Hello,

We convert full-size pickups for farms and contractors. Our customers want the nose raised for bigger tyres, and the spacers we fit on the standard struts ride badly. We need a height-adjustable front coilover, a coil spring round a damper, to replace the strut. We would take 12,000 a year at no more than €90 each, ex works.

The front must set anywhere from standard height to 45 mm up, measured at the wheel, and 15 mm below standard for trucks with a loaded bed. One fitter does this on the truck with hand tools, and it must stay set. The wheel moves 1.5 mm for each 1 mm at the unit. At standard height the unit carries 8 kN, with the tower face 510 mm from the lower pivot.

Every setting needs at least 40 mm of wheel travel each way. The unit is the only stop in both directions: expect 17 kN at full bump and a 9 kN pull when a wheel drops into a hole. The spring should stay seated at full droop. We want 110 to 145 N/mm, and damping of about 3 kN in rebound and 1 kN in bump at 0.5 m/s, within 20%.

The tower has three M10 stud holes on a 108 mm circle and a 65 mm centre opening with 35 mm clear above its face. The lower arm takes two M14 x 1.5 bolts, 92 mm apart across the unit and running roughly along it, with 30 mm flanges. The arm swings 12° each way. There is 165 mm of width for the first 50 mm below the tower, then 110 mm down to the arm. Please stay under 10 kg.

The trucks see gravel, mud and salted winter roads.

We know you as a turning and pressing shop. Your largest press is 125 tonnes, and your dampers go together by hand at benches.

Regards

---

**What the truck asks of the unit**

All heights run from the lower pivot. The 1.5 ratio turns 45 mm of lift into 30 mm at the unit, and 40 mm of wheel travel into 27 mm. I add about a tenth to the peaks and design for 19 kN at full bump and 10 kN of rod pull. The lower joint is laid out for 15° of swing each way.

**Decisions**

1. **Twin-tube damper.** A monotube needs its gas and a floating piston below the working piston. The 18 mm rod displaces 29 cm³ over 114 mm of stroke. Three times that volume of gas in a 44 mm bore takes 57 mm, and still 38 mm with the rod fully in, plus about 15 mm for the floating piston. At full bump only some 38 mm remains under the piston nut. A dented monotube wall would also stop the piston on gravel roads. I put a 35 mm cylinder inside a 51 mm body and keep oil and gas between them. Gas at 7 bar keeps the oil from foaming and pushes the rod out with 0.7 MPa × 254 mm² = 178 N.

2. **Spring.** 15 mm wire, 98 mm outside and seven active coils give 81,500 × 15⁴ / (8 × 83³ × 7) = 129 N/mm. With 14 mm wire in the same outside diameter the rate falls to 94 N/mm, which is too soft. Free length is 260 mm, and nine turns go solid at 135 mm.

3. **Height by a threaded perch.** Grooves and a clip would set height only in steps, so the body carries an M52 x 1.5 thread. Under 8 kN the spring is 198 mm long. With 2 mm of thrust ring and 43 mm from upper seat to tower face, standard height puts the perch face at 510 − 43 − 2 − 198 = 267 mm. The working range is 252 to 301 mm.

4. **One set screw as the lock.** The thread's lead angle is half a degree, so load cannot unwind the perch and only vibration needs resisting. A second locking ring would do the same job but adds a turned, threaded part. The €90 decides for an M5 screw with a brass tip.

5. **Stroke that follows the height.** The bare damper travels 79 mm in from where the gas holds the rod, and 35 mm out. With the perch at 301 mm, the full 79 mm would leave the spring 117 mm of room, less than its solid length. A permanently short stroke of 49 mm avoids that, but leaves only 17 mm of bump at standard height. So 15 mm packers clip round the rod: none up to 267 mm, one up to 284, two up to 301. The body thread runs down to 133 mm, so the spring can be lowered clear of the packers without a spring compressor.

6. **Two load paths at the top.** If spring and rod shared one rubber, 8 kN would rest on about 1,100 mm² of pad, 7 MPa day and night, and the rubber would creep. The spring therefore bears through a glass-filled nylon adapter straight onto the mount shell. The adapter's ring wall stands over the coil: 15 kN / 800 mm² = 19 MPa. Only the rod hangs in rubber.

7. **A dished mount shell.** The rod joint rises 38.5 mm above the floor that its rubber grips, and the tower allows 35 mm. An 11 mm well brings it down to 27.5 mm. At droop the shell hangs on three studs, so it is 4.5 mm S355. Cutting a blank of about 180 mm at a shear strength of 400 MPa needs π × 180 × 4.5 × 400 = 1,018 kN, some 104 tonnes. The strongest S355 takes 130, so the die's edge is ground at a slant to stay inside the press's 125.

8. **Droop stop inside the damper.** A 52 N/mm rebound spring slows the rod, then a steel and an aluminium sleeve meet. The thinner one has 73 mm² of section: 10 kN gives 136 MPa. The load enters the rod through a collar crimped into a groove.

9. **Bump stop.** A 36 mm foam stop blocks at 11 mm, so it works over the last 25 mm.

10. **Lower joint.** A bare metal joint would wear in salt and grit. A rubber bushing, squeezed 2 mm a side in the eye, twists instead of sliding. Its forged C45 pin ends in 10 mm flats, where 9.5 kN × 16 mm / 414 mm³ gives about 365 MPa.

11. **Closing the damper.** Rolling the tube over needs a special machine. A screwed cap needs one pin wrench at a bench, and clamps guide, cylinder and base valve together.

**Making it at 12,000 a year**

- Outer tube, base cap and eye: S355, turned (the eye sawn from tube first, the cap's saddle milled), welded, then zinc plated. Threads need room for the plating.
- Cylinder: sawn from tube, ends turned, bore honed.
- Rod: C45, turned, hardened, ground and chromed.
- Piston, base valve and guide: sintered, because the volume pays for dies that press the ports. Fits and grooves are turned afterwards.
- Valve discs and shims: blanked from spring steel.
- Perch: turned and milled 6061-T6, anodised.
- Bushing and mount rubber: cured onto their steel parts.
- Adapter, boot, vent disc, packers, buffer and thrust ring: moulded. The adapter, vent disc and packers have draft and are cored to even walls.
- Shell: blanked, drawn, pierced and painted.
- Bar pin: forged, drilled, hardened and blackened.
- Top cap, rebound collar, rebound seat and stop ring: turned. Mount sleeve: sawn from tube. Retainers: blanked and hardened.
- Bump stop: foamed in a closed mould.
- Springs: coiled, with closed and ground ends.
- Bought: rod seal, O-ring, guide bush, piston band, studs, screws, nuts and washers.

**Order of assembly**

1. Weld the cap to the tube and the eye to the cap, then plate.
2. Press the bonded pin and bushing into the eye. Screw on the perch, fit its set screw and crimp the stop ring into the groove above, with a mandrel in the empty tube.
3. Build the base valve, press it into the cylinder and lower both into the body.
4. Crimp the collar on the rod; add rebound spring, seat and buffer, then the piston and its valves.
5. Pour in the oil; insert the rod, then the guide with bush, seal and O-ring.
6. Screw on the cap and charge with gas past the seal lip.
7. Fit vent disc, packers, bump stop with boot, spring and thrust ring.
8. Add adapter, lower retainer, mount, upper retainer and rod nut.

**Check against the brief**

- Lift: met. 34 mm of perch travel gives 51 mm at the wheel, for 45 asked; 15 mm below standard gives 22 mm, for 15 asked.
- Wheel travel: met. The least bump is 32 mm at the unit (48 mm at the wheel), at the lowest setting and again just above standard height, where the first packer goes in; the least droop is 33 mm (49 mm), at the highest. At the lowest setting all but about 7 mm of the bump is on the foam.
- Spring seated at full droop: **missed** below a perch height of 272 mm. At the hard stop it is loose by 5 mm at standard height and 20 mm at the lowest. A helper spring must fill this gap; its closed height has to be worked out. The perch, its stop ring and the thread's upper end then sit lower by that height, so the clearance to solid stays 12 mm at worst and about 9 mm once the mount rubber gives.
- Spring rate: met, 129 N/mm against 110 to 145.
- Damping: estimated at 3.3 kN and 1 kN; to be tested.
- 17 kN and 9 kN: to be tested. At the stud heads a 3.5 mm shell would reach about 330 MPa against a yield of 355, and a hard jump beyond 10 kN could bend it; at 4.5 mm it stands at 330 × (3.5 / 4.5)² = 200 MPa. The eye, at an estimated 210 MPa, the pin's flats, at about 365 MPa, and the spring, at 910 MPa in shear (about 1,160 on the inside of the coil), take the bump load again and again and need a fatigue test.
- Arm swing: to be tested for bushing life. The bushing also bears the standing 8 kN: 8,000 / (26 × 40) = 7.7 MPa, as much as I refuse the top mount. Its creep, and the height that this costs, must be worked out before release.
- Mounting faces: met. 15.5 mm holes 92 mm apart; three M10 studs on 108 mm. The 56 mm retainer passes the 65 mm opening with 4.5 mm a side. The pin's flats are 24 mm wide, so a 30 mm flange overhangs them by 3 mm a side.
- Room: met. 150 mm across (165 allowed) within 43 mm of the tower face and 98 mm (110 allowed) below that, down to the 124 mm pin that lies on the arm. Above the face the studs stand 30.5 mm and the rod 27.5 mm, or about 31 mm when the mount rubber gives at full bump.
- Mass: met as drawn, about 9.5 kg with the oil. The helper spring, the rising bump-stop seat and the thread's cover have the last 0.5 kg between them; whether they keep within it stays open until they are drawn.
- Hand setting: met for the turning with the wheel hanging: 3.7 kN on a greased perch takes an estimated 39 N·m, or 130 N on a 300 mm hook spanner. A ring crimped into a groove in the body stops the perch at 301 mm; about 9 mm higher, the spring would go solid at full bump. Changing packers from the highest setting costs some 95 turns down. For the packers it is **missed**: nothing enforces the right ones. A seat for the bump stop that rises with the perch must replace them, so that none can be forgotten; the room between body and spring for the seat and the boot that slides there, both outside the 54 mm stop ring, has to be worked out. Whether one screw keeps the height set through vibration is to be tested.
- Salt and gravel: to be tested. Plating, chrome, boot and vent disc serve it. The pin is only blackened and will rust; it needs a zinc-flake coat. The body's thread lies open below the boot, and a cover that keeps the perch from seizing has to be worked out.
- €90: not costed. Material, bought parts and the bench hours for 12,000 a year have yet to be added up. The single lock screw, sintered valve parts and moulded adapter serve it; the helper spring, stop ring, bump-stop seat, thread cover, pin's coat and thicker shell add to the cost.
- Presses and benches: met for the shell's blank, with the die's edge ground at a slant to cut it bit by bit. S355 can reach 630 MPa in tension, about 500 in shear, and a flat edge would then need 104 × 500 / 400 = 130 tonnes, 5 too many; a slant as deep as the sheet is thick saves about a third and leaves some 87. Drawing the shell and forging the pin are to be tested. The cap closes with a hand wrench.

**Loose spring, forgotten packers**

The model that follows has neither the helper spring nor the rising bump-stop seat. Both hold up its release: at the lowest setting, 20 mm of slack lets the spring drop off the 16 mm spigot that centres it, and at the highest, forgotten packers let it go solid.

design.py (build123d, millimetres) builds the pieces and their assembly, and ends with product, the parts list, where each made piece names the folder of its shop programs. Its other words: bodies: what moves as one, the first standing still; joins: how the copies of a body hold; joints: a tree, each at 0 in the pose drawn; after: joints that move first; holds_by: the pair that keeps a setting, or hand, or load; flexible: thin and springy; stops: copies that meet at the end of a range; followers: pushed along until they touch; springs: their two ends; order: each copy with the way it comes from, and how far; show: about six seconds of the product at work; stands: false if it is held, hung or bolted down; mounted: what a wall, door or bench holds; comes_out: pulls right out; flexes: a piece that bends as the hinge; hosted: borne by the machine named in part_of; part_of: the larger machine; carries: the load of its use; yearly: how many are made in a year; spec: the ratings, loads, sizes and flows of such a product; turn: leaves its place by turning.

FILE: design.py
"""Height-adjustable front coilover for a pickup: a twin-tube gas damper inside a coil spring."""
from math import hypot, radians, tan

from build123d import *


# Levels (*_z) run along the damper from the centre of the lower bushing, with the rod where the gas alone holds it.
draft_angle, edge, slip = 0.75, 0.5, 0.15  # of moulded walls; chamfers; play of parts stacked on a stud
draft = tan(radians(draft_angle))

# Lower mount
eye_d, eye_mouth, eye_w = 55, 49, 42
eye_bore, eye_lead = 44, 4.5  # the thick middle carries the load and keys the bushing
bushing_boss_d, bushing_w, bushing_squeeze = 37, 44, 2  # squeezed by 18% in the eye; the truck's weight moves the pin 1.7
pin_d, pin_len, pin_flat, pin_round, pin_angle = 26, 124, 10, 45, -8
pin_blend = 5  # it ends short of an M14 flange, ISO 4161
bolt_hole, bolt_spacing = 15.5, 92  # ISO 273 medium, for two M14 x 1.5 bolts in the lower arm

# Body
body_d, body_bore, body_z, body_len = 51, 44, 47, 365  # its top end lies in the boot
thread_d, thread_pitch, thread_from, thread_to = 52, 1.5, 86, 265  # M52 x 1.5, from the tube's foot
top_d, seat_d, seat_len, seat_lead = 50, 44.5, 23, 2  # the perch slides over the top
neck_d, neck_z, saddle_d, saddle_z, bead_z = 24, 34, 28, 31, 40
bead_w, bead_h = 5, 1  # a raised rim on the cap melts into the bead of the girth weld
foot_spigot_d, foot_spigot_h, pocket_d, pocket_z = 43.7, 6, 24, 44  # inside of the base cap
foot_seat_d, foot_recess, funnel_d, funnel_h = 38.4, 3.5, 43.2, 2.7  # a funnel leads the base valve into its seat

# Perch and spring (129 N/mm). The perch stands wound down, as delivered, with the spring free. Wound up 48 turns it seats
# the spring on the adapter; further turns draw the rod out against the rebound spring, so the spanner meets 3.7 kN at most.
perch_d, perch_t, perch_z, perch_hub_d, perch_hub_h = 91, 11, 154, 66, 13
notches, notch_w, notch_depth, notch_r = 6, 8, 4, 2.2
lock_d, lock_pitch, lock_len, lock_angle = 5, 0.8, 12, -84
perch_highest = 301  # working heights of the perch's top face: 252 to 301
limit_d, limit_bore, limit_t, limit_groove_w = 54, 48, 3, 3.1  # a ring stops the perch there; the boot stays above it at full bump and passes round it when dropped onto the cap
wire, spring_d, spring_free, active_coils, spring_angle = 15, 98, 260, 7, 197  # 910 MPa at full bump
spring_bore = spring_d - 2 * wire
ring_d, ring_t, ring_lip = 96, 2, 16  # polyurethane ring over the spring's whole ground end

# Cylinder and valves. At 0.5 m/s they give about 3.3 kN in rebound and 1 kN in compression.
# The fill is 245 ml of damper oil under 75 ml of nitrogen at 7 bar
bore, cylinder_d, cylinder_lead = 35, 38, 1.5
ports, inner_port_r, outer_port_r, gallery_depth = 6, 8.75, 13.25, 1
port_len, port_w = 3.3, 2  # square, and right across their gallery, so that the punches have no thin edges
feet, foot_w, foot_t, foot_h = 4, 20, 3, 3.5
valve_flange_h, valve_h, valve_spigot_d, valve_screw = 5, 11, 35.04, 6
piston_d, piston_h, piston_z, band_bore, band_w, band_groove_w = 34.4, 16, 183, 33, 9, 9.1
disc_d, shim_d, pivot_d, window_d = 32, 23, 13, 3
disc_t, shim_t, base_t, pivot_t = 0.4, 0.25, 0.3, 0.4  # the piston's disc lifts by a pivot shim, then meets its washer
piston_shims, base_shims, bleed_w, bleed_depth = 7, 7, 2, 2
small_washer, large_washer = (12, 6.4, 1.6), (30, 10.5, 2.5)  # ISO 7089 M6 and ISO 7093 M10

# Rod and its guide
rod_d, rod_fit = 18, 0.08  # 18 f7 once it has its 25 um of chrome
stud_d, stud_pitch, stud_len, stud_thread = 10, 1, 38, 16  # M10 x 1 for the piston nut
stem_d, stem_pitch, stem_len, stem_thread = 12, 1.25, 58, 21  # M12 x 1.25 for the rod nut
socket_af, socket_depth = 6, 6
collar_d, collar_t, crimp_d, crimp_h, groove_d = 32, 5, 22, 5, 15.6
guide_h, guide_spigot_h, guide_waist_d, guide_land_h, guide_fit, guide_lead = 30, 6, 42, 11, 0.06, 1.3
bush_oversize = 0.06  # as a wrapped bush is sold for an H7 seat
bush_d, bush_len, seal_d, seal_h, drain_room_d, drain_d = 20, 15, 30, 7, 25, 2.5
oring_bore, oring_cord, oring_groove_w, oring_z = 40.5, 2.5, 3.3, 23  # squeezed by 20%; it passes clear of the cap's thread
cap_thread_d, cap_pitch, cap_thread_len, cap_t = 47, 1, 10, 3  # M47 x 1
cap_bore, lip_room_d, lip_room_h = 19.5, 24, 3  # the cap reaches over the seal's dust lip and carries the vent disc's hub
cap_relief_d, cap_relief_w, cap_gap = 45.4, 2, 1  # the cap clamps the guide before its flange can seat
wrench_holes, wrench_hole_d, wrench_circle, wrench_depth = 4, 4, 35, 5

# Rebound stop. Its spring (52 N/mm) holds the rod against the gas. The main spring and the wheel draw the rod
# out further, until two sleeves meet; at the lowest height a hanging wheel draws it only 15 mm, to the main spring's free length.
droop = 35
rebound_wire, rebound_d, rebound_coils, rebound_free, rebound_fitted = 6, 33, 13, 144.5, 141
rebound_bore = rebound_d - 2 * rebound_wire
stop_d, stop_len = 20.7, (rebound_fitted - droop) / 2
grip_d, grip_h = rebound_bore + 0.09, rebound_wire  # the end coils are wound 0.4 tight and grip here
flange_t, slide_bore, boss_d, boss_h, buffer_d, buffer_h = 3, 18.3, 21, 4, 31, 10

packer_d, packer_bore, packer_h, packer_wall, vent_h = 45, 18.5, 15, 3, 5.5
channels, channel_w, channel_h = 4, 4, 1.5
slot_w, mouth_w, relief_w = 15.5, 21, 4  # a packer clips onto the rod from the side; its slot is 16.5 wide at the bore
packers = 2  # one for each 25 mm of lift: none to a height of 267, one to 284, two to 301; each takes 15 mm off the stroke
bump_h, bump_solid = 36, 11  # the foam blocks at 70% and ends the stroke, with the spring 12 mm or more clear of solid
bump_d, bump_bore, bump_waist_d, bump_collar_d, bump_groove_d, bump_groove_z, bump_groove_w = 62, 17, 42, 55, 49, 4.5, 2

# Boot and top mount
boot_d, boot_wall, boot_z, boot_len = 57, 1.5, 379, 103
adapter_d, adapter_z, adapter_wall, adapter_corner, adapter_rim_h = 138, 499, 4, 9, 33
spigot_d, spigot_bore, spigot_len = 64, 60, 16  # the boot rises into it as the bump stop shortens
ribs, rib_t = 12, 3
shell_d, shell_t, shell_z, shell_h, shell_corner = 150, 4.5, 519, 23, 5  # at full droop the plate alone hangs the rod on the studs
well_d, well_floor_d, well_h, shell_hole = 76, 44, 11, 30  # steep, and reaching close to the studs, to carry the rod's pull
studs, mount_stud_d, mount_stud_len, stud_circle, stud_angle = 3, 10, 35, 108, -86
stud_hole, knurl_d = 10.5, 10.6  # the knurl's crests stand 0.2 higher and cut in
rubber_d, rubber_below, rubber_above, rubber_squeeze = 52, 10, 16, 0.8
sleeve_d, sleeve_bore, retainer_d, retainer_hole, retainer_t = 18, 12.4, 56, 12.8, 5

# Levels that follow
valve_z = body_z + foot_spigot_h - foot_recess
cylinder_z = valve_z + foot_h + valve_flange_h
cap_z = body_z + body_len + cap_gap - cap_thread_len
guide_z = cap_z - guide_h
cylinder_len = guide_z + guide_spigot_h - cylinder_z
rebound_z = guide_z - buffer_h - flange_t - rebound_fitted
collar_z = rebound_z - collar_t
vent_z = cap_z + cap_thread_len + cap_t
disc_z = piston_z + piston_h
shims_z = piston_z - (piston_shims + 1) * shim_t
shoulder_z = disc_z + disc_t + pivot_t + large_washer[2]
base_shims_z = valve_z + foot_h - base_shims * base_t
base_disc_z = valve_z + foot_h + valve_h
spring_z = perch_z + perch_t
limit_z = perch_highest + perch_hub_h
plate_z = shell_z + shell_h - shell_t
sleeve_z = plate_z - well_h - rubber_below
sleeve_len = rubber_below + shell_t + rubber_above
stem_z = sleeve_z - retainer_t
rod_len = stem_z - shoulder_z
groove_z = collar_z - crimp_h - shoulder_z
bare_stroke = stem_z - bump_solid - vent_z - vent_h  # 79 in, and the droop out: 114 in all
stroke = bare_stroke - packers * packer_h
axis_height = shell_d / 2

ON_BASE = (Align.CENTER, Align.CENTER, Align.MIN)


def section(*corners):
    """A half section to revolve about z, through corners (r, z) or (r, z, fillet radius)."""
    with BuildSketch() as sketch:
        Polygon(*[c[:2] for c in corners], align=None)
        for r, z, radius in (c for c in corners if len(c) == 3):
            fillet(sketch.vertices().sort_by_distance((r, z, 0))[0], radius)
    return Plane.XZ * sketch.sketch


def ring(outside, inside, height):
    with BuildPart() as part:
        Cylinder(outside / 2, height, align=ON_BASE)
        Hole(inside / 2)
    return part.part


def make_outer_tube():
    r, t, floor = body_d / 2, thread_d / 2, body_len - cap_thread_len - 1
    with BuildPart() as tube:
        revolve(section(
            (body_bore / 2, 0), (r, 0), (r, thread_from - edge), (t, thread_from), (t, thread_to - 1),
            (top_d / 2, thread_to), (top_d / 2, body_len), (cap_thread_d / 2, body_len),
            (cap_thread_d / 2, floor), ((cap_thread_d - cap_pitch) / 2, floor), (seat_d / 2, floor - seat_lead),
            (seat_d / 2, body_len - seat_len), (body_bore / 2, body_len - seat_len - 1)), Axis.Z)
        with Locations((0, 0, limit_z + limit_t - limit_groove_w - body_z)):
            add(ring(thread_d, limit_bore, limit_groove_w), mode=Mode.SUBTRACT)
    return tube.part


def make_base_cap():
    """Domed cap with a neck that saddles the eye; its origin is the eye's centre."""
    r, spigot_r, top = body_d / 2, foot_spigot_d / 2, body_z + foot_spigot_h
    with BuildPart() as cap:
        revolve(section(
            (0, 0), (saddle_d / 2, 0), (saddle_d / 2, saddle_z, 2), (neck_d / 2, neck_z, 1.5), (r, bead_z, 2),
            (r, body_z - bead_w), (r + bead_h, body_z - bead_w / 2, 4), (r, body_z), (spigot_r, body_z), (spigot_r, top),
            (funnel_d / 2, top), (foot_seat_d / 2, top - funnel_h), (foot_seat_d / 2, valve_z),
            (pocket_d / 2, valve_z), (pocket_d / 2, pocket_z), (0, pocket_z)), Axis.Z)
        Cylinder(eye_d / 2, eye_w, rotation=(90, 0, 0), mode=Mode.SUBTRACT)
    return cap.part


def make_eye():
    r, end = eye_d / 2, eye_w / 2
    with BuildPart() as eye:
        revolve(section((eye_bore / 2, 0), (r, 0), (r, end), (eye_mouth / 2, end), (eye_bore / 2, end - eye_lead)), Axis.Z)
        mirror(about=Plane.XY)
    return eye.part


def make_bushing():
    """Vulcanised to the bar pin, and drawn free."""
    r, inside, boss, end = eye_bore / 2 + bushing_squeeze, pin_d / 2, bushing_boss_d / 2, eye_w / 2
    with BuildPart() as bushing:
        revolve(section(
            (inside, 0), (r, 0), (r, end - 1, 0.5), (boss + 1.5, end - 3, 1), (boss, bushing_w / 2, 1),
            (boss - 2, bushing_w / 2, 1), (pin_d / 2 + 1.7, bushing_w / 2 - 2, 1), (inside, bushing_w / 2 - 2)), Axis.Z)
        mirror(about=Plane.XY)
    return bushing.part


def make_bar_pin():
    """Round in the bushing, forged flat at both ends."""
    r, flat, end = pin_d / 2, pin_flat / 2, pin_len / 2
    with BuildPart() as pin:
        with BuildSketch(Plane.XZ) as side:
            Polygon((0, 0), (r + 1, 0), (r + 1, pin_round / 2 - 1), (flat, pin_round / 2 + pin_blend), (flat, end - 0.5), (0, end), align=None)
            fillet(side.vertices().sort_by_distance((flat, pin_round / 2 + pin_blend, 0))[0], pin_blend)
            mirror(about=Plane.YZ)
            mirror(about=Plane.XZ)
        extrude(amount=pin_d, both=True)
        Cylinder(r, pin_len, mode=Mode.INTERSECT)
        with Locations(Plane.YZ), Locations((0, -bolt_spacing / 2), (0, bolt_spacing / 2)):
            Hole(bolt_hole / 2)
    return pin.part


def make_inner_tube():
    """Its mouths lead in the base valve, the piston's band and the guide."""
    with BuildPart() as tube:
        revolve(section(
            (bore / 2, cylinder_lead), (bore / 2 + edge, 0), (cylinder_d / 2, 0), (cylinder_d / 2, cylinder_len),
            (bore / 2 + edge, cylinder_len), (bore / 2, cylinder_len - cylinder_lead)), Axis.Z)
    return tube.part


def port_cutter(height):
    """Two staggered rings of ports through a valve body, each opening into a gallery on both faces."""
    with BuildPart() as cutter:
        for r, start in (inner_port_r, 0), (outer_port_r, 180 / ports):
            with PolarLocations(r, ports, start):
                Box(port_len, port_w, height, align=ON_BASE)
            for face, floor in (0, gallery_depth), (height, height - gallery_depth):
                revolve(section((r - 1.55, face), (r + 1.55, face), (r + 1.4, floor), (r - 1.4, floor)), Axis.Z)
    return cutter.part


def make_base_valve():
    """Oil leaves by the inner ports and returns by the outer ones; it passes between the feet to the reservoir."""
    r = cylinder_d / 2
    with BuildPart() as valve:
        revolve(section((r - foot_t + 0.5, -foot_h), (r, -foot_h), (r, 0), (r - foot_t, 0)), Axis.Z)
        with BuildSketch(), PolarLocations(r, feet):
            Rectangle(4.5 * foot_t, foot_w)
        extrude(amount=-foot_h, taper=6, mode=Mode.INTERSECT)
        Cylinder(r, valve_flange_h, align=ON_BASE)
        Cylinder(valve_spigot_d / 2, valve_h, align=ON_BASE)
        Hole((valve_screw + slip) / 2)
        add(port_cutter(valve_h), mode=Mode.SUBTRACT)
    return valve.part


def make_piston():
    """Compression flows up the outer ports, rebound down the inner ones."""
    with BuildPart() as piston:
        add(ring(piston_d, stud_d + slip, piston_h))
        add(port_cutter(piston_h), mode=Mode.SUBTRACT)
        with Locations((0, 0, (piston_h - band_groove_w) / 2)):
            add(ring(bore, band_bore, band_groove_w), mode=Mode.SUBTRACT)
    return piston.part


def check_disc(hole, thickness):
    """Covers the outer ports; however it is turned, its windows open into the inner gallery."""
    with BuildPart() as disc:
        add(ring(disc_d, hole + slip, thickness))
        with PolarLocations(inner_port_r, ports):
            Hole(window_d / 2)
    return disc.part


def make_piston_disc():
    return check_disc(stud_d, disc_t)


def make_base_disc():
    return check_disc(valve_screw, base_t)


def make_piston_shim():
    return ring(shim_d, stud_d + slip, shim_t)


def make_base_shim():
    return ring(shim_d, valve_screw + slip, base_t)


def make_bleed_shim():
    """Two notches reach the inner gallery and pass slow flow."""
    with BuildPart() as shim:
        add(make_piston_shim())
        with BuildSketch(), PolarLocations(shim_d / 2, 2, 90):
            SlotOverall(2 * bleed_depth, bleed_w)
        extrude(amount=shim_t, mode=Mode.SUBTRACT)
    return shim.part


def make_pivot_shim():
    return ring(pivot_d, stud_d + slip, pivot_t)


def make_rod():
    """Its origin is the shoulder that the piston is clamped against."""
    r, top = (rod_d - rod_fit) / 2, rod_len + stem_len
    with BuildPart() as rod:
        revolve(section(
            (0, -stud_len), (stud_d / 2 - 1, -stud_len), (stud_d / 2, 1 - stud_len), (stud_d / 2, 0), (r - 0.3, 0), (r, 0.3),
            (r, groove_z), (groove_d / 2, groove_z), (groove_d / 2, groove_z + crimp_h), (r, groove_z + crimp_h),
            (r, rod_len - 2), (r - 0.6, rod_len), (stem_d / 2, rod_len, 0.5), (stem_d / 2, top - 1), (stem_d / 2 - 1, top), (0, top)), Axis.Z)
        with BuildSketch(Plane.XY.offset(top)):
            RegularPolygon(socket_af / 2, 6, major_radius=False)  # holds the rod while its nut is tightened
        extrude(amount=-socket_depth, mode=Mode.SUBTRACT)
        with Locations((0, 0, top)):
            Hole(socket_af / 2, socket_depth + 2)
    return rod.part


def stop_sleeve(flange):
    """Corners of a seat for the rebound spring, from the tip of its sleeve to the rim of its flange, which lies at that level."""
    return [(stop_d / 2, flange + stop_len), (stop_d / 2, flange + grip_h + 2), (grip_d / 2, flange + grip_h), (grip_d / 2, flange), (collar_d / 2, flange)]


def make_rebound_collar():
    """Drawn with its neck crimped into the rod's groove."""
    with BuildPart() as collar:
        revolve(section(
            (rod_d / 2, collar_t + stop_len), *stop_sleeve(collar_t), (collar_d / 2, 0), (crimp_d / 2, 0), (crimp_d / 2, -crimp_h),
            (groove_d / 2, -crimp_h), (groove_d / 2, 0), (rod_d / 2, 0)), Axis.Z)
    return collar.part


def make_rebound_spring():
    """The room that the coil takes: fifteen turns, ends closed and ground."""
    return ring(rebound_d, rebound_bore, rebound_fitted)


def make_rebound_seat():
    """Caps the rebound spring and slides on the rod; the boss behind its flange carries the buffer."""
    with BuildPart() as seat:
        revolve(section(
            (slide_bore / 2, flange_t + stop_len), *stop_sleeve(flange_t), (collar_d / 2, 0), (boss_d / 2, 0), (boss_d / 2, -boss_h),
            (slide_bore / 2, -boss_h)), Axis.Z)
    return seat.part


def make_rebound_buffer():
    r, hole = buffer_d / 2, boss_d / 2 - 0.3
    with BuildPart() as buffer:
        revolve(section((hole, 0), (r, 0), (r, 4), (r - 0.5, buffer_h, 1), (hole, buffer_h)), Axis.Z)
    return buffer.part


def make_rod_guide():
    """Centres both tubes; oil that passes the bush drains from under the seal to the reservoir."""
    r, spigot, land, seal_z = (seat_d - guide_fit) / 2, (bore - guide_fit) / 2, guide_h - guide_land_h, guide_h - seal_h
    with BuildPart() as guide:
        revolve(section(
            (bush_d / 2, 0), (spigot - guide_lead, 0), (spigot, guide_lead), (spigot, guide_spigot_h), (guide_waist_d / 2, guide_spigot_h),
            (guide_waist_d / 2, land), (r, land), (r, guide_h), (seal_d / 2 + 0.4, guide_h), (seal_d / 2, guide_h - 1), (seal_d / 2, seal_z),
            (drain_room_d / 2, seal_z), (drain_room_d / 2, bush_len), (bush_d / 2 + 0.3, bush_len), (bush_d / 2, bush_len - 0.8)), Axis.Z)
        with Locations((0, 0, oring_z - oring_groove_w / 2)):
            add(ring(seat_d, oring_bore, oring_groove_w), mode=Mode.SUBTRACT)
        with BuildSketch(Plane.YZ), Locations((0, (bush_len + land) / 2)):
            Circle(drain_d / 2)
        extrude(amount=r, mode=Mode.SUBTRACT)
    return guide.part


def make_top_cap():
    """Screws into the outer tube at 130 N m, with thread locker, and clamps guide, inner tube and base valve."""
    t, root, r = cap_thread_d / 2, cap_relief_d / 2, top_d / 2
    relief, top = cap_thread_len - cap_relief_w, cap_thread_len + cap_t
    with BuildPart() as cap:
        revolve(section(
            (cap_bore / 2, lip_room_h), (lip_room_d / 2, lip_room_h), (lip_room_d / 2, 0),
            (root, 0), (t, t - root), (t, relief), (root, relief), (root, cap_thread_len),
            (r, cap_thread_len), (r, top - edge), (r - edge, top), (cap_bore / 2, top)), Axis.Z)
        with Locations((0, 0, top)), PolarLocations(wrench_circle / 2, wrench_holes):
            Hole(wrench_hole_d / 2, wrench_depth)
    return cap.part


def air_channels():
    with BuildPart() as cutter:
        with BuildSketch(), PolarLocations(packer_d / 4, channels, 45):
            Rectangle(packer_d / 2 + 2, channel_w)
        extrude(amount=channel_h, taper=5)
    return cutter.part


def make_vent_disc():
    """A cored disc with air channels in its underside; it lies loose round the rod."""
    r, hole, w, lean = packer_d / 2, packer_bore / 2, packer_wall, vent_h * draft
    with BuildPart() as disc:
        revolve(section(
            (hole, 0), (hole + w, 0), (hole + w + lean, vent_h - w, 1), (r - w - lean, vent_h - w, 1), (r - w, 0), (r, 0), (r, channel_h),
            (r - lean, vent_h), (hole + lean, vent_h), (hole, channel_h)), Axis.Z)
        add(air_channels(), mode=Mode.SUBTRACT)
    return disc.part


def packer_slot(wall=0):
    root, mouth, r = slot_w / 2 + wall, mouth_w / 2 + wall, packer_d / 2
    return [(0, -root), (r, -mouth), (r, mouth), (0, root)]


def packer_body():
    """A C whose throat snaps over the rod; the relief opposite leaves the rim as a hinge, and it goes on with 30 N."""
    with BuildPart() as body:
        with BuildSketch():
            Circle(packer_d / 2)
            Circle(packer_bore / 2, mode=Mode.SUBTRACT)
            Polygon(*packer_slot(), align=None, mode=Mode.SUBTRACT)
            SlotOverall(packer_d - 2 * packer_wall, relief_w, mode=Mode.SUBTRACT)
        extrude(amount=packer_h, taper=draft_angle)
    return body.part


def make_packer():
    """Cored from below. Unsnapped from the bump stop, the boot drops onto the cap and bares the packers; snapped back, it keeps them in."""
    w = packer_wall
    with BuildPart() as packer:
        add(packer_body())
        with BuildSketch() as cores:
            Circle(packer_d / 2 - w)
            Circle(packer_bore / 2 + w, mode=Mode.SUBTRACT)
            Polygon(*packer_slot(w), align=None, mode=Mode.SUBTRACT)
            Rectangle(packer_d, relief_w + 2 * w, mode=Mode.SUBTRACT)
            fillet(cores.vertices(), 1)
        extrude(amount=packer_h - w, taper=draft_angle, mode=Mode.SUBTRACT)
        add(air_channels(), mode=Mode.SUBTRACT)
    return packer.part


def make_bump_stop():
    """A crowned nose and a waist make it progressive; the groove takes the boot, the belly grips the adapter."""
    r, collar, g, low, high = bump_d / 2, bump_collar_d / 2, bump_groove_d / 2, bump_groove_z, bump_groove_z + bump_groove_w
    with BuildPart() as stop:
        revolve(section(
            (bump_bore / 2, 0), (14, 0, 3), (collar, 0.8, 1.5), (collar, low, 0.5), (g, low), (g, high),
            (boot_d / 2 - 0.5, high, 1), (r, high + 5, 3), (r, high + 10, 3), (bump_waist_d / 2, high + 18, 3),
            (retainer_d / 2 - 1, bump_h, 3), (bump_bore / 2, bump_h)), Axis.Z)
    return stop.part

def make_dust_boot():
    r, lip, lean = boot_d / 2, bump_groove_d / 2 - 0.3, boot_len * tan(radians(0.5))
    with BuildPart() as boot:
        revolve(section(
            (r + lean - boot_wall, 0), (r + lean, 0), (r, boot_len, 1.5), (lip + boot_wall * draft, boot_len),
            (lip, boot_len - boot_wall), (r - boot_wall, boot_len - boot_wall, 0.5)), Axis.Z)
    return boot.part


def make_perch():
    r, hub, top = perch_d / 2, perch_hub_d / 2, perch_t + perch_hub_h
    with BuildPart() as perch:
        revolve(section(
            (thread_d / 2, 0), (r - edge, 0), (r, edge), (r, perch_t - edge), (r - edge, perch_t), (hub, perch_t),
            (hub, top - 1.5), (hub - 1.5, top), (thread_d / 2, top)), Axis.Z)
        with BuildSketch(), PolarLocations(r, notches, 180 / notches):
            RectangleRounded(2 * notch_depth, notch_w, notch_r)  # for a hook spanner
        extrude(amount=perch_t, mode=Mode.SUBTRACT)
        with BuildSketch(Plane.YZ), Locations((0, perch_t / 2)):
            Circle(lock_d / 2)
        extrude(amount=r, mode=Mode.SUBTRACT)
    return perch.part


def make_stop_ring():
    """Drawn crimped into the body's groove; it slides over the top of the body before that."""
    return ring(limit_d, limit_bore, limit_t)


def make_spring():
    """The room that the coil takes: nine turns, ends closed and ground."""
    return ring(spring_d, spring_bore, spring_free)

def make_thrust_ring():
    """Its sleeve is squeezed into the spring's top turn; its flange keeps the ground end off the adapter."""
    hole, sleeve = spigot_d / 2 + 0.3, spring_bore / 2 + 0.4
    with BuildPart() as seat:
        revolve(section((hole, -ring_lip), (sleeve - 0.8, -ring_lip), (sleeve - 0.14, 1 - ring_lip), (sleeve, 0), (ring_d / 2, 0),
                        (ring_d / 2, ring_t), (hole + 1, ring_t), (hole + ring_lip * draft, ring_t - 1)), Axis.Z)
    return seat.part


def make_spring_adapter():
    """Its origin is the spring's seat. A ring wall over the coil bears on the mount shell; the ribs pass under the studs' heads, so it fits at any angle."""
    r, s, hole, w, high = adapter_d / 2, spigot_d / 2, spigot_bore / 2, adapter_wall, plate_z - adapter_z
    coil, skirt, lean = (spring_d - wire) / 2, shell_d / 2 - shell_t - 0.4, (high - w) * draft
    with BuildPart() as adapter:
        revolve(section(
            (hole, -spigot_len), (s - spigot_len * draft, -spigot_len, 0.8), (s, 0, 1), (r - lean, 0, adapter_corner), (r, adapter_rim_h - w),
            (skirt, adapter_rim_h - w), (skirt, adapter_rim_h - 1), (skirt - 1, adapter_rim_h),  # centres it in the shell
            (r - w + lean, adapter_rim_h), (r - w - lean, w, adapter_corner - w),
            (coil + w / 2, w, 1), (coil + w / 2 - lean, high), (coil - w / 2 + lean, high), (coil - w / 2, w, 1),
            (hole + (spigot_len + w) * draft, w)), Axis.Z)
        with BuildPart(mode=Mode.PRIVATE) as rib:
            with BuildSketch(Plane.YZ.offset(coil)):
                Polygon((-rib_t / 2, w), (rib_t / 2, w), (rib_t / 2 - lean, adapter_rim_h), (lean - rib_t / 2, adapter_rim_h), align=None)
            extrude(amount=r - coil)
            Cylinder(r - w / 2, high, align=ON_BASE, mode=Mode.INTERSECT)
        with PolarLocations(0, ribs, 180 / ribs):
            add(rib.part)
    return adapter.part


def shell_skin(t):
    """Corners of the mount shell's underside (t = 0) or top (t = shell_t), from the rim to the centre."""
    run = (well_d - well_floor_d) / 2
    r, shift = shell_d / 2 - shell_t + t, t * (hypot(run, well_h) - run) / well_h
    return [(r, shell_t - shell_h), (r, t, shell_corner + t), (well_d / 2 - shift, t, shell_corner + t),
            (well_floor_d / 2 - shift, t - well_h, shell_corner + shell_t - t), (0, t - well_h)]


def make_mount_shell():
    """Its origin is the underside of the plate."""
    with BuildPart() as shell:
        revolve(section(*shell_skin(shell_t), *shell_skin(0)[::-1]), Axis.Z)
        Hole(shell_hole / 2)
        with PolarLocations(stud_circle / 2, studs):
            Hole(stud_hole / 2)
    return shell.part


def make_mount_rubber():
    """Bonded round the floor of the shell's well and to the sleeve; the retainers squeeze its crowns."""
    r, s, lift = rubber_d / 2, sleeve_d / 2, plate_z - sleeve_z
    widest = lift - well_h * (well_d - rubber_d) / (well_d - well_floor_d) + shell_t / 2
    with BuildPart() as rubber:
        revolve(section(
            (s, 1), (s + 3, -rubber_squeeze, 2), (r - 2, -rubber_squeeze, 2), (r, widest), (r - 2, sleeve_len + rubber_squeeze, 2),
            (s + 3, sleeve_len + rubber_squeeze, 2), (s, sleeve_len - 1)), Axis.Z)
        with Locations((0, 0, lift)):
            add(make_mount_shell(), mode=Mode.SUBTRACT)
    return rubber.part


def make_mount_sleeve():
    return ring(sleeve_d, sleeve_bore, sleeve_len)


def make_retainer():
    return ring(retainer_d, retainer_hole, retainer_t)


# Bought parts
def make_rod_seal():
    """Oil lip below, dust lip above, both drawn into the rod."""
    r, lip = seal_d / 2, rod_d / 2 - 0.55
    with BuildPart() as seal:
        revolve(section((r + 0.1, 0), (r + 0.1, seal_h), (lip + 2, seal_h), (lip + 1, seal_h + 2), (lip, seal_h + 2), (lip + 0.8, seal_h - 2),
                        (lip, 1.5), (lip + 1, 0.5), (lip + 2.5, 0.5), (lip + 2.5, seal_h - 2.5), (r - 2, seal_h - 2.5), (r - 2, 0)), Axis.Z)
    return seal.part


def make_piston_band():
    with BuildPart() as band:
        add(ring(bore - 0.04, band_bore, band_w))
        with Locations((bore / 2, 0, band_w / 2)):
            Box(6, 0.4, 2 * band_w, rotation=(30, 0, 0), mode=Mode.SUBTRACT)
    return band.part


def make_oring():
    return Torus((oring_bore + oring_cord) / 2, oring_cord / 2)


def hex_nut(d, across_flats, height, insert=0):
    with BuildPart() as nut:
        with BuildSketch():
            RegularPolygon(across_flats / 2, 6, major_radius=False)
        extrude(amount=height)
        Cylinder(across_flats / 2 - 0.5, height + insert, align=ON_BASE)
        Hole(d / 2)
    return nut.part


def make_valve_screw():
    with BuildPart() as screw:
        with BuildSketch():
            RegularPolygon(5, 6, major_radius=False)
        extrude(amount=4)
        Cylinder(valve_screw / 2, 25, rotation=(180, 0, 0), align=ON_BASE)
    return screw.part


def make_set_screw():
    """Its brass tip, which spares the body's thread, is drawn in one with it"""
    with BuildPart() as screw:
        Cylinder(lock_d / 2, lock_len, rotation=(180, 0, 0), align=ON_BASE)
        chamfer(screw.edges().sort_by(Axis.Z)[0], 0.8)
        with BuildSketch():
            RegularPolygon(1.25, 6, major_radius=False)
        extrude(amount=-3, mode=Mode.SUBTRACT)
    return screw.part


def make_mount_stud():
    with BuildPart() as stud:
        r = mount_stud_d / 2
        revolve(section((0, -4), (9, -4, 1), (9, 0), (knurl_d / 2, 0), (knurl_d / 2, shell_t), (r, shell_t + 0.5),
                        (r, mount_stud_len - 1), (r - 1, mount_stud_len), (0, mount_stud_len)), Axis.Z)
    return stud.part


def at(level, turn=0):
    """A place on the damper's axis, which lies along x."""
    return Location((level, 0, axis_height), (0, 90, 0)) * Rot(Z=turn)


def on_axis(level):
    return [level, 0, axis_height]


across = Location((0, 0, axis_height), (90, 0, 0))
lock_place = at(perch_z + perch_t / 2, lock_angle) * Location((thread_d / 2 + lock_len, 0, 0), (0, 90, 0))

if __name__ == "__main__":
    piston_shim, base_shim, pivot_shim = make_piston_shim(), make_base_shim(), make_pivot_shim()
    packer, retainer, mount_stud = make_packer(), make_retainer(), make_mount_stud()
    valve_washer, backing_washer = ring(*small_washer), ring(*large_washer)
    assembly = Compound(children=[
        at(body_z) * make_outer_tube(),  # Outer tube-1
        at(0) * make_base_cap(),  # Base cap-1
        across * make_eye(),  # Eye-1
        across * make_bushing(),  # Bushing-1
        across * Rot(Z=pin_angle) * make_bar_pin(),  # Bar pin-1
        at(valve_z + foot_h) * make_base_valve(),  # Base valve-1
        at(base_disc_z) * make_base_disc(),  # Base disc-1
        *[at(base_shims_z + k * base_t) * base_shim for k in range(base_shims)],  # Base shim
        *[at(z) * valve_washer for z in (base_shims_z - small_washer[2], base_disc_z + base_t)],  # Valve washer
        at(base_shims_z - small_washer[2]) * Rot(X=180) * make_valve_screw(),  # Valve screw-1
        at(base_disc_z + base_t + small_washer[2]) * hex_nut(valve_screw, 10, 5.2, 1.8),  # Valve nut-1
        at(cylinder_z) * make_inner_tube(),  # Inner tube-1
        at(shoulder_z) * make_rod(),  # Rod-1
        at(collar_z) * make_rebound_collar(),  # Rebound collar-1
        at(rebound_z) * make_rebound_spring(),  # Rebound spring-1
        at(guide_z - buffer_h) * Rot(X=180) * make_rebound_seat(),  # Rebound seat-1
        at(guide_z - buffer_h) * make_rebound_buffer(),  # Rebound buffer-1
        at(piston_z) * make_piston(),  # Piston-1
        at(piston_z + (piston_h - band_w) / 2) * make_piston_band(),  # Piston band-1
        at(disc_z) * make_piston_disc(),  # Piston disc-1
        at(piston_z - shim_t) * make_bleed_shim(),  # Bleed shim-1
        *[at(shims_z + k * shim_t) * piston_shim for k in range(piston_shims)],  # Piston shim
        *[at(z) * pivot_shim for z in (disc_z + disc_t, shims_z - pivot_t)],  # Pivot shim
        *[at(z - large_washer[2]) * backing_washer for z in (shoulder_z, shims_z - pivot_t)],  # Backing washer
        at(shims_z - pivot_t - large_washer[2]) * Rot(X=180) * hex_nut(stud_d, 16, 8.4, 3),  # Piston nut-1
        at(guide_z, 180) * make_rod_guide(),  # Rod guide-1
        at(guide_z) * ring(bush_d + bush_oversize, rod_d, bush_len),  # Guide bush-1
        at(cap_z - seal_h) * make_rod_seal(),  # Rod seal-1
        at(guide_z + oring_z) * make_oring(),  # O-ring-1
        at(cap_z) * make_top_cap(),  # Top cap-1
        at(perch_z, lock_angle) * make_perch(),  # Perch-1
        lock_place * make_set_screw(),  # Set screw-1
        at(limit_z) * make_stop_ring(),  # Stop ring-1
        at(spring_z, spring_angle) * make_spring(),  # Spring-1
        at(spring_z + spring_free) * make_thrust_ring(),  # Thrust ring-1
        at(vent_z) * make_vent_disc(),  # Vent disc-1
        *[at(vent_z + vent_h + k * packer_h) * packer for k in range(packers)],  # Packer
        at(stem_z - bump_h) * make_bump_stop(),  # Bump stop-1
        at(boot_z) * make_dust_boot(),  # Dust boot-1
        at(adapter_z, stud_angle) * make_spring_adapter(),  # Spring adapter-1
        at(plate_z, stud_angle) * make_mount_shell(),  # Mount shell-1
        at(sleeve_z) * make_mount_rubber(),  # Mount rubber-1
        at(sleeve_z) * make_mount_sleeve(),  # Mount sleeve-1
        *[at(z) * retainer for z in (stem_z, sleeve_z + sleeve_len)],  # Retainer
        *[at(plate_z, stud_angle) * place * mount_stud for place in PolarLocations(stud_circle / 2, studs)],  # Mount stud
        at(sleeve_z + sleeve_len + retainer_t) * hex_nut(stem_d, 18, 10.8, 3.6),  # Rod nut-1
    ])


def made(name, material, finish, **more):
    return {name: {"folder": name.lower().replace(" ", "_"), "material": material, "finish": finish, **more}}


def thread(male, d, pitch, start, end):
    return {"male": male, "d": d, "pitch": pitch, "from": [0, 0, start], "to": [0, 0, end]}


def put(*copies, side=1, travel=60):
    """Steps that slide copies on along the damper, one after the other, from the top (1) or the foot (-1)."""
    return [{"put": [copy], "from": [side, 0, 0], "travel": travel} for copy in copies]


def group(name, first, *steps):
    return {"group": name, "steps": [{"put": [first]}, *steps]}


corner_load, bump_load, rod_pull = 8000, 19000, 10000  # N: the truck at rest; spring and bump stop at full bump; a wheel dropping from there
reservoir_bar, oil_bar = 25, 140  # the gas, hot and at full bump; the oil over the piston under that pull
yellow_zinc, black = "gold passivated", "#2b2b2d plastic"
lock_way = list(Plane(lock_place).z_dir)
perch_turns = (body_z + thread_from - perch_z) / thread_pitch, (perch_highest - spring_z) / thread_pitch

product = {
    "name": "Height-adjustable front coilover",
    "yearly": 12000,
    "part_of": "pickup front suspension",
    "stands": False,
    "mounted": ["Bar pin-1"],  # on the lower arm; the studs are bolted to the tower, which moves against it
    "pieces": {
        **made("Outer tube", "structural steel S355", yellow_zinc, threads=[
            thread(True, thread_d, thread_pitch, thread_from, thread_to),
            thread(False, cap_thread_d, cap_pitch, body_len - cap_thread_len - 1, body_len)]),
        **made("Base cap", "structural steel S355", yellow_zinc),
        **made("Eye", "structural steel S355", yellow_zinc),
        **made("Bushing", "rubber NR", "black rubber"),  # 80 Shore A
        **made("Bar pin", "steel C45", "blackened steel"),
        **made("Inner tube", "structural steel S355", "steel"),
        **made("Base valve", "sintered steel", "blackened steel"),
        **made("Base disc", "spring steel", "steel", flexible=True),
        **made("Base shim", "spring steel", "steel", flexible=True),
        **made("Rod", "steel C45", "chrome", threads=[
            thread(True, stud_d, stud_pitch, -stud_len, stud_thread - stud_len),
            thread(True, stem_d, stem_pitch, rod_len + stem_len - stem_thread, rod_len + stem_len)]),
        **made("Rebound collar", "structural steel S355", "steel", set=True),
        **made("Rebound spring", "spring steel", "steel"),
        **made("Rebound seat", "aluminium 6061-T6", "aluminium"),  # softer than the chrome that it slides on
        **made("Rebound buffer", "TPU", black),  # 55 Shore D
        **made("Piston", "sintered steel", "blackened steel"),
        **made("Piston disc", "spring steel", "steel", flexible=True),
        **made("Bleed shim", "spring steel", "steel", flexible=True),
        **made("Piston shim", "spring steel", "steel", flexible=True),
        **made("Pivot shim", "spring steel", "steel"),
        **made("Rod guide", "sintered steel", "blackened steel"),
        **made("Top cap", "free-cutting steel 11SMnPb30", yellow_zinc, threads=[thread(True, cap_thread_d, cap_pitch, 0, cap_thread_len - cap_relief_w)]),
        **made("Perch", "aluminium 6061-T6", "#26272a anodised", threads=[thread(False, thread_d, thread_pitch, 0, perch_t + perch_hub_h)]),
        **made("Stop ring", "structural steel S355", "zinc steel", set=True),
        **made("Spring", "spring steel", "#c8202f paint"),
        **made("Thrust ring", "TPU", black),
        **made("Vent disc", "PA6", black),
        **made("Packer", "PA6", black),  # unfilled, since both rub on the chrome
        **made("Bump stop", "foam", "#c9a24a plastic"),
        **made("Dust boot", "HDPE", black),
        **made("Spring adapter", "PA6-GF30", "#333335 plastic"),
        **made("Mount shell", "structural steel S355", "#3a3a3b paint"),
        **made("Mount rubber", "rubber NR", "black rubber"),
        **made("Mount sleeve", "structural steel S355", "zinc steel"),
        **made("Retainer", "steel C45", "zinc steel"),
        "Valve washer": {"bought": "ISO7089 M6"},
        "Valve screw": {"bought": "ISO4017 M6x25"},
        "Valve nut": {"bought": "ISO7040 M6"},
        "Backing washer": {"bought": "large washer ISO 7093-1 M10, 30 x 10.5 x 2.5, 300 HV", "material": "steel", "finish": "steel", "grams": 12},
        "Piston nut": {"bought": "nylon-insert nut ISO 10512 M10 x 1, class 10", "material": "steel", "finish": "zinc steel", "grams": 11,
                       "threads": [thread(False, stud_d, stud_pitch, 0, 8.4)]},
        "Rod nut": {"bought": "nylon-insert nut ISO 10512 M12 x 1.25, class 10", "material": "steel", "finish": "zinc steel", "grams": 16,
                    "threads": [thread(False, stem_d, stem_pitch, 0, 10.8)]},
        "Set screw": {"bought": "set screw M5 x 12, stainless, with brass tip and locking patch", "material": "stainless steel 304", "finish": "stainless steel",
                      "grams": 1.4, "threads": [thread(True, lock_d, lock_pitch, 0, -lock_len)]},
        "O-ring": {"bought": "ORING 40x2.5", "material": "rubber NBR"},  # stretched by 1% in its groove
        "Guide bush": {"bought": "PTFE-lined wrapped bush 18 x 20 x 15", "material": "bronze", "finish": "bronze", "grams": 7},
        "Piston band": {"bought": "split PTFE guide ring 35 x 33 x 9", "material": "PTFE", "finish": "#6b5a48 plastic", "grams": 2, "flexible": True},
        "Rod seal": {"bought": "damper rod seal 18 x 30 x 7, NBR, with garter spring and dust lip", "material": "rubber NBR", "finish": "black rubber", "grams": 6},
        "Mount stud": {"bought": "knurled press-in stud M10 x 35, class 10.9", "material": "steel", "finish": "zinc steel", "grams": 30, "hosted": True,
                       "threads": [thread(True, mount_stud_d, 1.5, 5, mount_stud_len)]},
    },
    "bodies": {
        "damper": ["Outer tube-1"],  # with the vent disc, which its weight keeps on the cap once it stands upright
        "pin": ["Bar pin-1"],
        # The mount's rubber lets the rod give 3 mm and tilt against the shell, and the boot rides on the foam
        "rod": ["Rod-1", "Rebound collar-1", "Piston-1", "Piston band-1", "Bleed shim-1", "Piston nut-1",
                "Piston disc-1", *[f"Piston shim-{k + 1}" for k in range(piston_shims)],
                "Pivot shim-1", "Pivot shim-2", "Backing washer-1", "Backing washer-2", "Bump stop-1", "Dust boot-1",
                "Spring adapter-1", "Mount shell-1", "Mount rubber-1", "Mount sleeve-1", "Retainer-1", "Retainer-2", "Rod nut-1",
                *[f"Mount stud-{k + 1}" for k in range(studs)]],
        "rebound seat": ["Rebound seat-1", "Rebound buffer-1", "Rebound spring-1"],
        **{f"packer {k + 1}": [f"Packer-{k + 1}"] for k in range(packers)},
        "perch": ["Perch-1"],
        "lock": ["Set screw-1"],
        "spring top": ["Thrust ring-1", "Spring-1"],  # until it is seated, the spring only lies on the perch's hub
    },
    "joins": [
        ["Base cap-1", "Outer tube-1", "weld"], ["Eye-1", "Base cap-1", "weld"],  # all round, before plating
        ["Bushing-1", "Eye-1", "press"], ["Bushing-1", "Bar pin-1", "overmould"],
        ["Thrust ring-1", "Spring-1", "press"], ["Base valve-1", "Inner tube-1", "press"],
        ["Guide bush-1", "Rod guide-1", "press"], ["Rod seal-1", "Rod guide-1", "press"],
        ["Rebound collar-1", "Rod-1", "crimp"], ["Piston band-1", "Piston-1", "snap"],
        ["Stop ring-1", "Outer tube-1", "crimp"],
        ["Rebound buffer-1", "Rebound seat-1", "press"], ["Rebound spring-1", "Rebound seat-1", "press"],
        ["Bump stop-1", "Rod-1", "press"], ["Bump stop-1", "Spring adapter-1", "press"],  # in use, the spring holds the adapter to the shell
        ["Dust boot-1", "Bump stop-1", "press"],  # its lip snaps into the foam's groove
        ["Mount rubber-1", "Mount shell-1", "overmould"], ["Mount rubber-1", "Mount sleeve-1", "overmould"],
        *[[f"Mount stud-{k + 1}", "Mount shell-1", "press"] for k in range(studs)],
    ],
    "joints": [
        {"name": "stroke", "type": "turn-slide", "on": "damper", "moves": "rod", "at": on_axis(guide_z), "axis": [-1, 0, 0],
         "range": {"slide": [-droop, stroke], "turn": [-180, 180]}, "holds_by": "load"},  # with both packers; it ends on the blocked bump stop
        {"name": "top out", "type": "slide", "on": "rod", "moves": "rebound seat", "at": on_axis(guide_z - buffer_h), "axis": [-1, 0, 0],
         "range": [rebound_fitted - rebound_free, droop]},
        *[{"name": f"packer {k + 1}", "type": "slide", "on": "rod", "moves": f"packer {k + 1}", "at": on_axis(vent_z + vent_h + (k + 0.5) * packer_h),
           "axis": [1, 0, 0], "range": [-droop, stroke]} for k in range(packers)],  # the rod runs through them
        {"name": "twist", "type": "hinge", "on": "damper", "moves": "pin", "at": on_axis(0), "axis": [0, 1, 0],
         "range": [-15, 15], "flexes": "Bushing-1"},
        # Downward the perch stops at the thread's run-out, which isn't drawn; upward it meets the stop ring at the highest working height
        {"name": "height", "type": "screw", "on": "damper", "moves": "perch", "at": on_axis(perch_z), "axis": [1, 0, 0],
         "pitch": thread_pitch, "range": [360 * turns for turns in perch_turns], "after": {"lock": 360}, "holds_by": ["Set screw-1", "Outer tube-1"]},
        {"name": "lock", "type": "screw", "on": "perch", "moves": "lock", "at": list(lock_place.position), "axis": lock_way,
         "pitch": lock_pitch, "range": [0, 360 * (perch_d - thread_d) / 2 / lock_pitch], "comes_out": True},
        {"name": "squeeze", "type": "slide", "on": "perch", "moves": "spring top", "at": on_axis(spring_z + spring_free), "axis": [-1, 0, 0],
         "range": [0, spring_free - (active_coils + 2) * wire]},  # no slide, but how far the spring is squeezed
    ],
    "stops": [{"joint": "stroke.slide", "at": -droop, "between": ["Rebound buffer-1", "Rod guide-1"]},
              {"joint": "top out", "at": droop, "between": ["Rebound seat-1", "Rebound collar-1"]},
              {"joint": "height", "at": 360 * perch_turns[1], "between": ["Perch-1", "Stop ring-1"]}],
    "followers": [{"joint": "squeeze", "between": ["Thrust ring-1", "Spring adapter-1"], "toward": -1},
                  {"joint": "top out", "between": ["Rebound buffer-1", "Rod guide-1"], "toward": -1},
                  {"joint": "packer 1", "between": ["Packer-1", "Vent disc-1"], "toward": -1},  # by their weight, once it stands upright
                  {"joint": "packer 2", "between": ["Packer-2", "Packer-1"], "toward": -1}],
    "springs": [{"copy": "Spring-1", "from": ["perch", on_axis(spring_z)], "to": ["spring top", on_axis(spring_z + spring_free)]},
                {"copy": "Rebound spring-1", "from": ["rod", on_axis(rebound_z)], "to": ["rebound seat", on_axis(rebound_z + rebound_fitted)]}],

    "order": [
        {"put": ["Outer tube-1"]}, *put("Base cap-1", "Eye-1", side=-1),
        group("bonded pin", "Bar pin-1", {"put": ["Bushing-1"], "from": [0, -1, 0], "travel": 100}),  # the rubber is cured round it
        {"put": ["@bonded pin"], "from": [0, -1, 0], "travel": 100},
        *put("Perch-1", travel=440), {"put": ["Set screw-1"], "from": lock_way, "travel": 25},
        *put("Stop ring-1", travel=260),  # crimped while a mandrel can back the tube
        group("cylinder", "Valve screw-1", *put("Valve washer-1", *[f"Base shim-{k + 1}" for k in range(base_shims)], "Base valve-1",
                                                 "Base disc-1", "Valve washer-2", "Valve nut-1", "Inner tube-1", travel=40)),
        *put("@cylinder", travel=380),
        group("piston", "Piston-1", *put("Piston band-1", travel=20)),
        group("rebound stop", "Rebound seat-1", *put("Rebound buffer-1", travel=20), *put("Rebound spring-1", side=-1, travel=60)),
        group("piston rod", "Rod-1", *put("Rebound collar-1", "@rebound stop", travel=370),
              *put("Backing washer-1", "Pivot shim-1", "Piston disc-1", "@piston", "Bleed shim-1",
                   *[f"Piston shim-{k}" for k in range(piston_shims, 0, -1)], "Pivot shim-2", "Backing washer-2", "Piston nut-1", side=-1, travel=45)),
        *put("@piston rod", travel=260),  # the oil goes in first
        group("guide", "Rod guide-1", *put("Guide bush-1", "Rod seal-1", "O-ring-1", travel=35)),
        *put("@guide", "Top cap-1", travel=210),  # once it is closed, a bell over the cap charges it past the seal, whose oil lip only holds from inside
        *put("Vent disc-1", *[f"Packer-{k + 1}" for k in range(packers)], travel=170),
        group("boot", "Bump stop-1", *put("Dust boot-1", side=-1, travel=40)),
        *put("@boot", travel=215), *put("Spring-1", travel=430), *put("Thrust ring-1", travel=170),
        *put("Spring adapter-1", "Retainer-1", travel=110),
        group("mount", "Mount shell-1", *put("Mount rubber-1", "Mount sleeve-1"),  # the rubber is cured round both
              {"put": [f"Mount stud-{k + 1}" for k in range(studs)], "from": [-1, 0, 0], "travel": 60}),
        *put("@mount", "Retainer-2", "Rod nut-1", travel=75),
    ],
    "carries": [{"on": ["Mount shell-1"], "newtons": corner_load, "way": [-1, 0, 0]}],
    "spec": {
        "size": [plate_z + mount_stud_len + eye_d / 2, shell_d, shell_d], "grams": 9500,
        "mates": [["Bar pin-1", f"holes {bolt_spacing}"], ["Mount shell-1", f"PCD {stud_circle}"]],
        "loads": [{"in": "Outer tube-1", "bar": reservoir_bar}, {"in": "Inner tube-1", "bar": oil_bar},
                  {"on": "Base cap-1", "newtons": bump_load, "way": [-1, 0, 0]}, {"on": "Rod nut-1", "newtons": rod_pull, "way": [1, 0, 0]}],
    },

    "show": [
        {"move": {"lock": 360}, "seconds": 0.3},
        {"move": {"height": 360 * 48}, "seconds": 1.4},
        {"move": {"height": 360 * 81, "stroke.slide": 1 - droop}, "seconds": 1},
        {"move": {"lock": 0}, "seconds": 0.3},
        {"move": {"stroke.slide": stroke - 12, "twist": 8}, "seconds": 0.8},
        {"move": {"stroke.slide": -20, "twist": -4}, "seconds": 0.8},
        {"move": {"stroke.slide": 25, "twist": 5}, "seconds": 0.6},
        {"move": {"stroke.slide": 11, "twist": 2}, "seconds": 0.6},
    ],
}
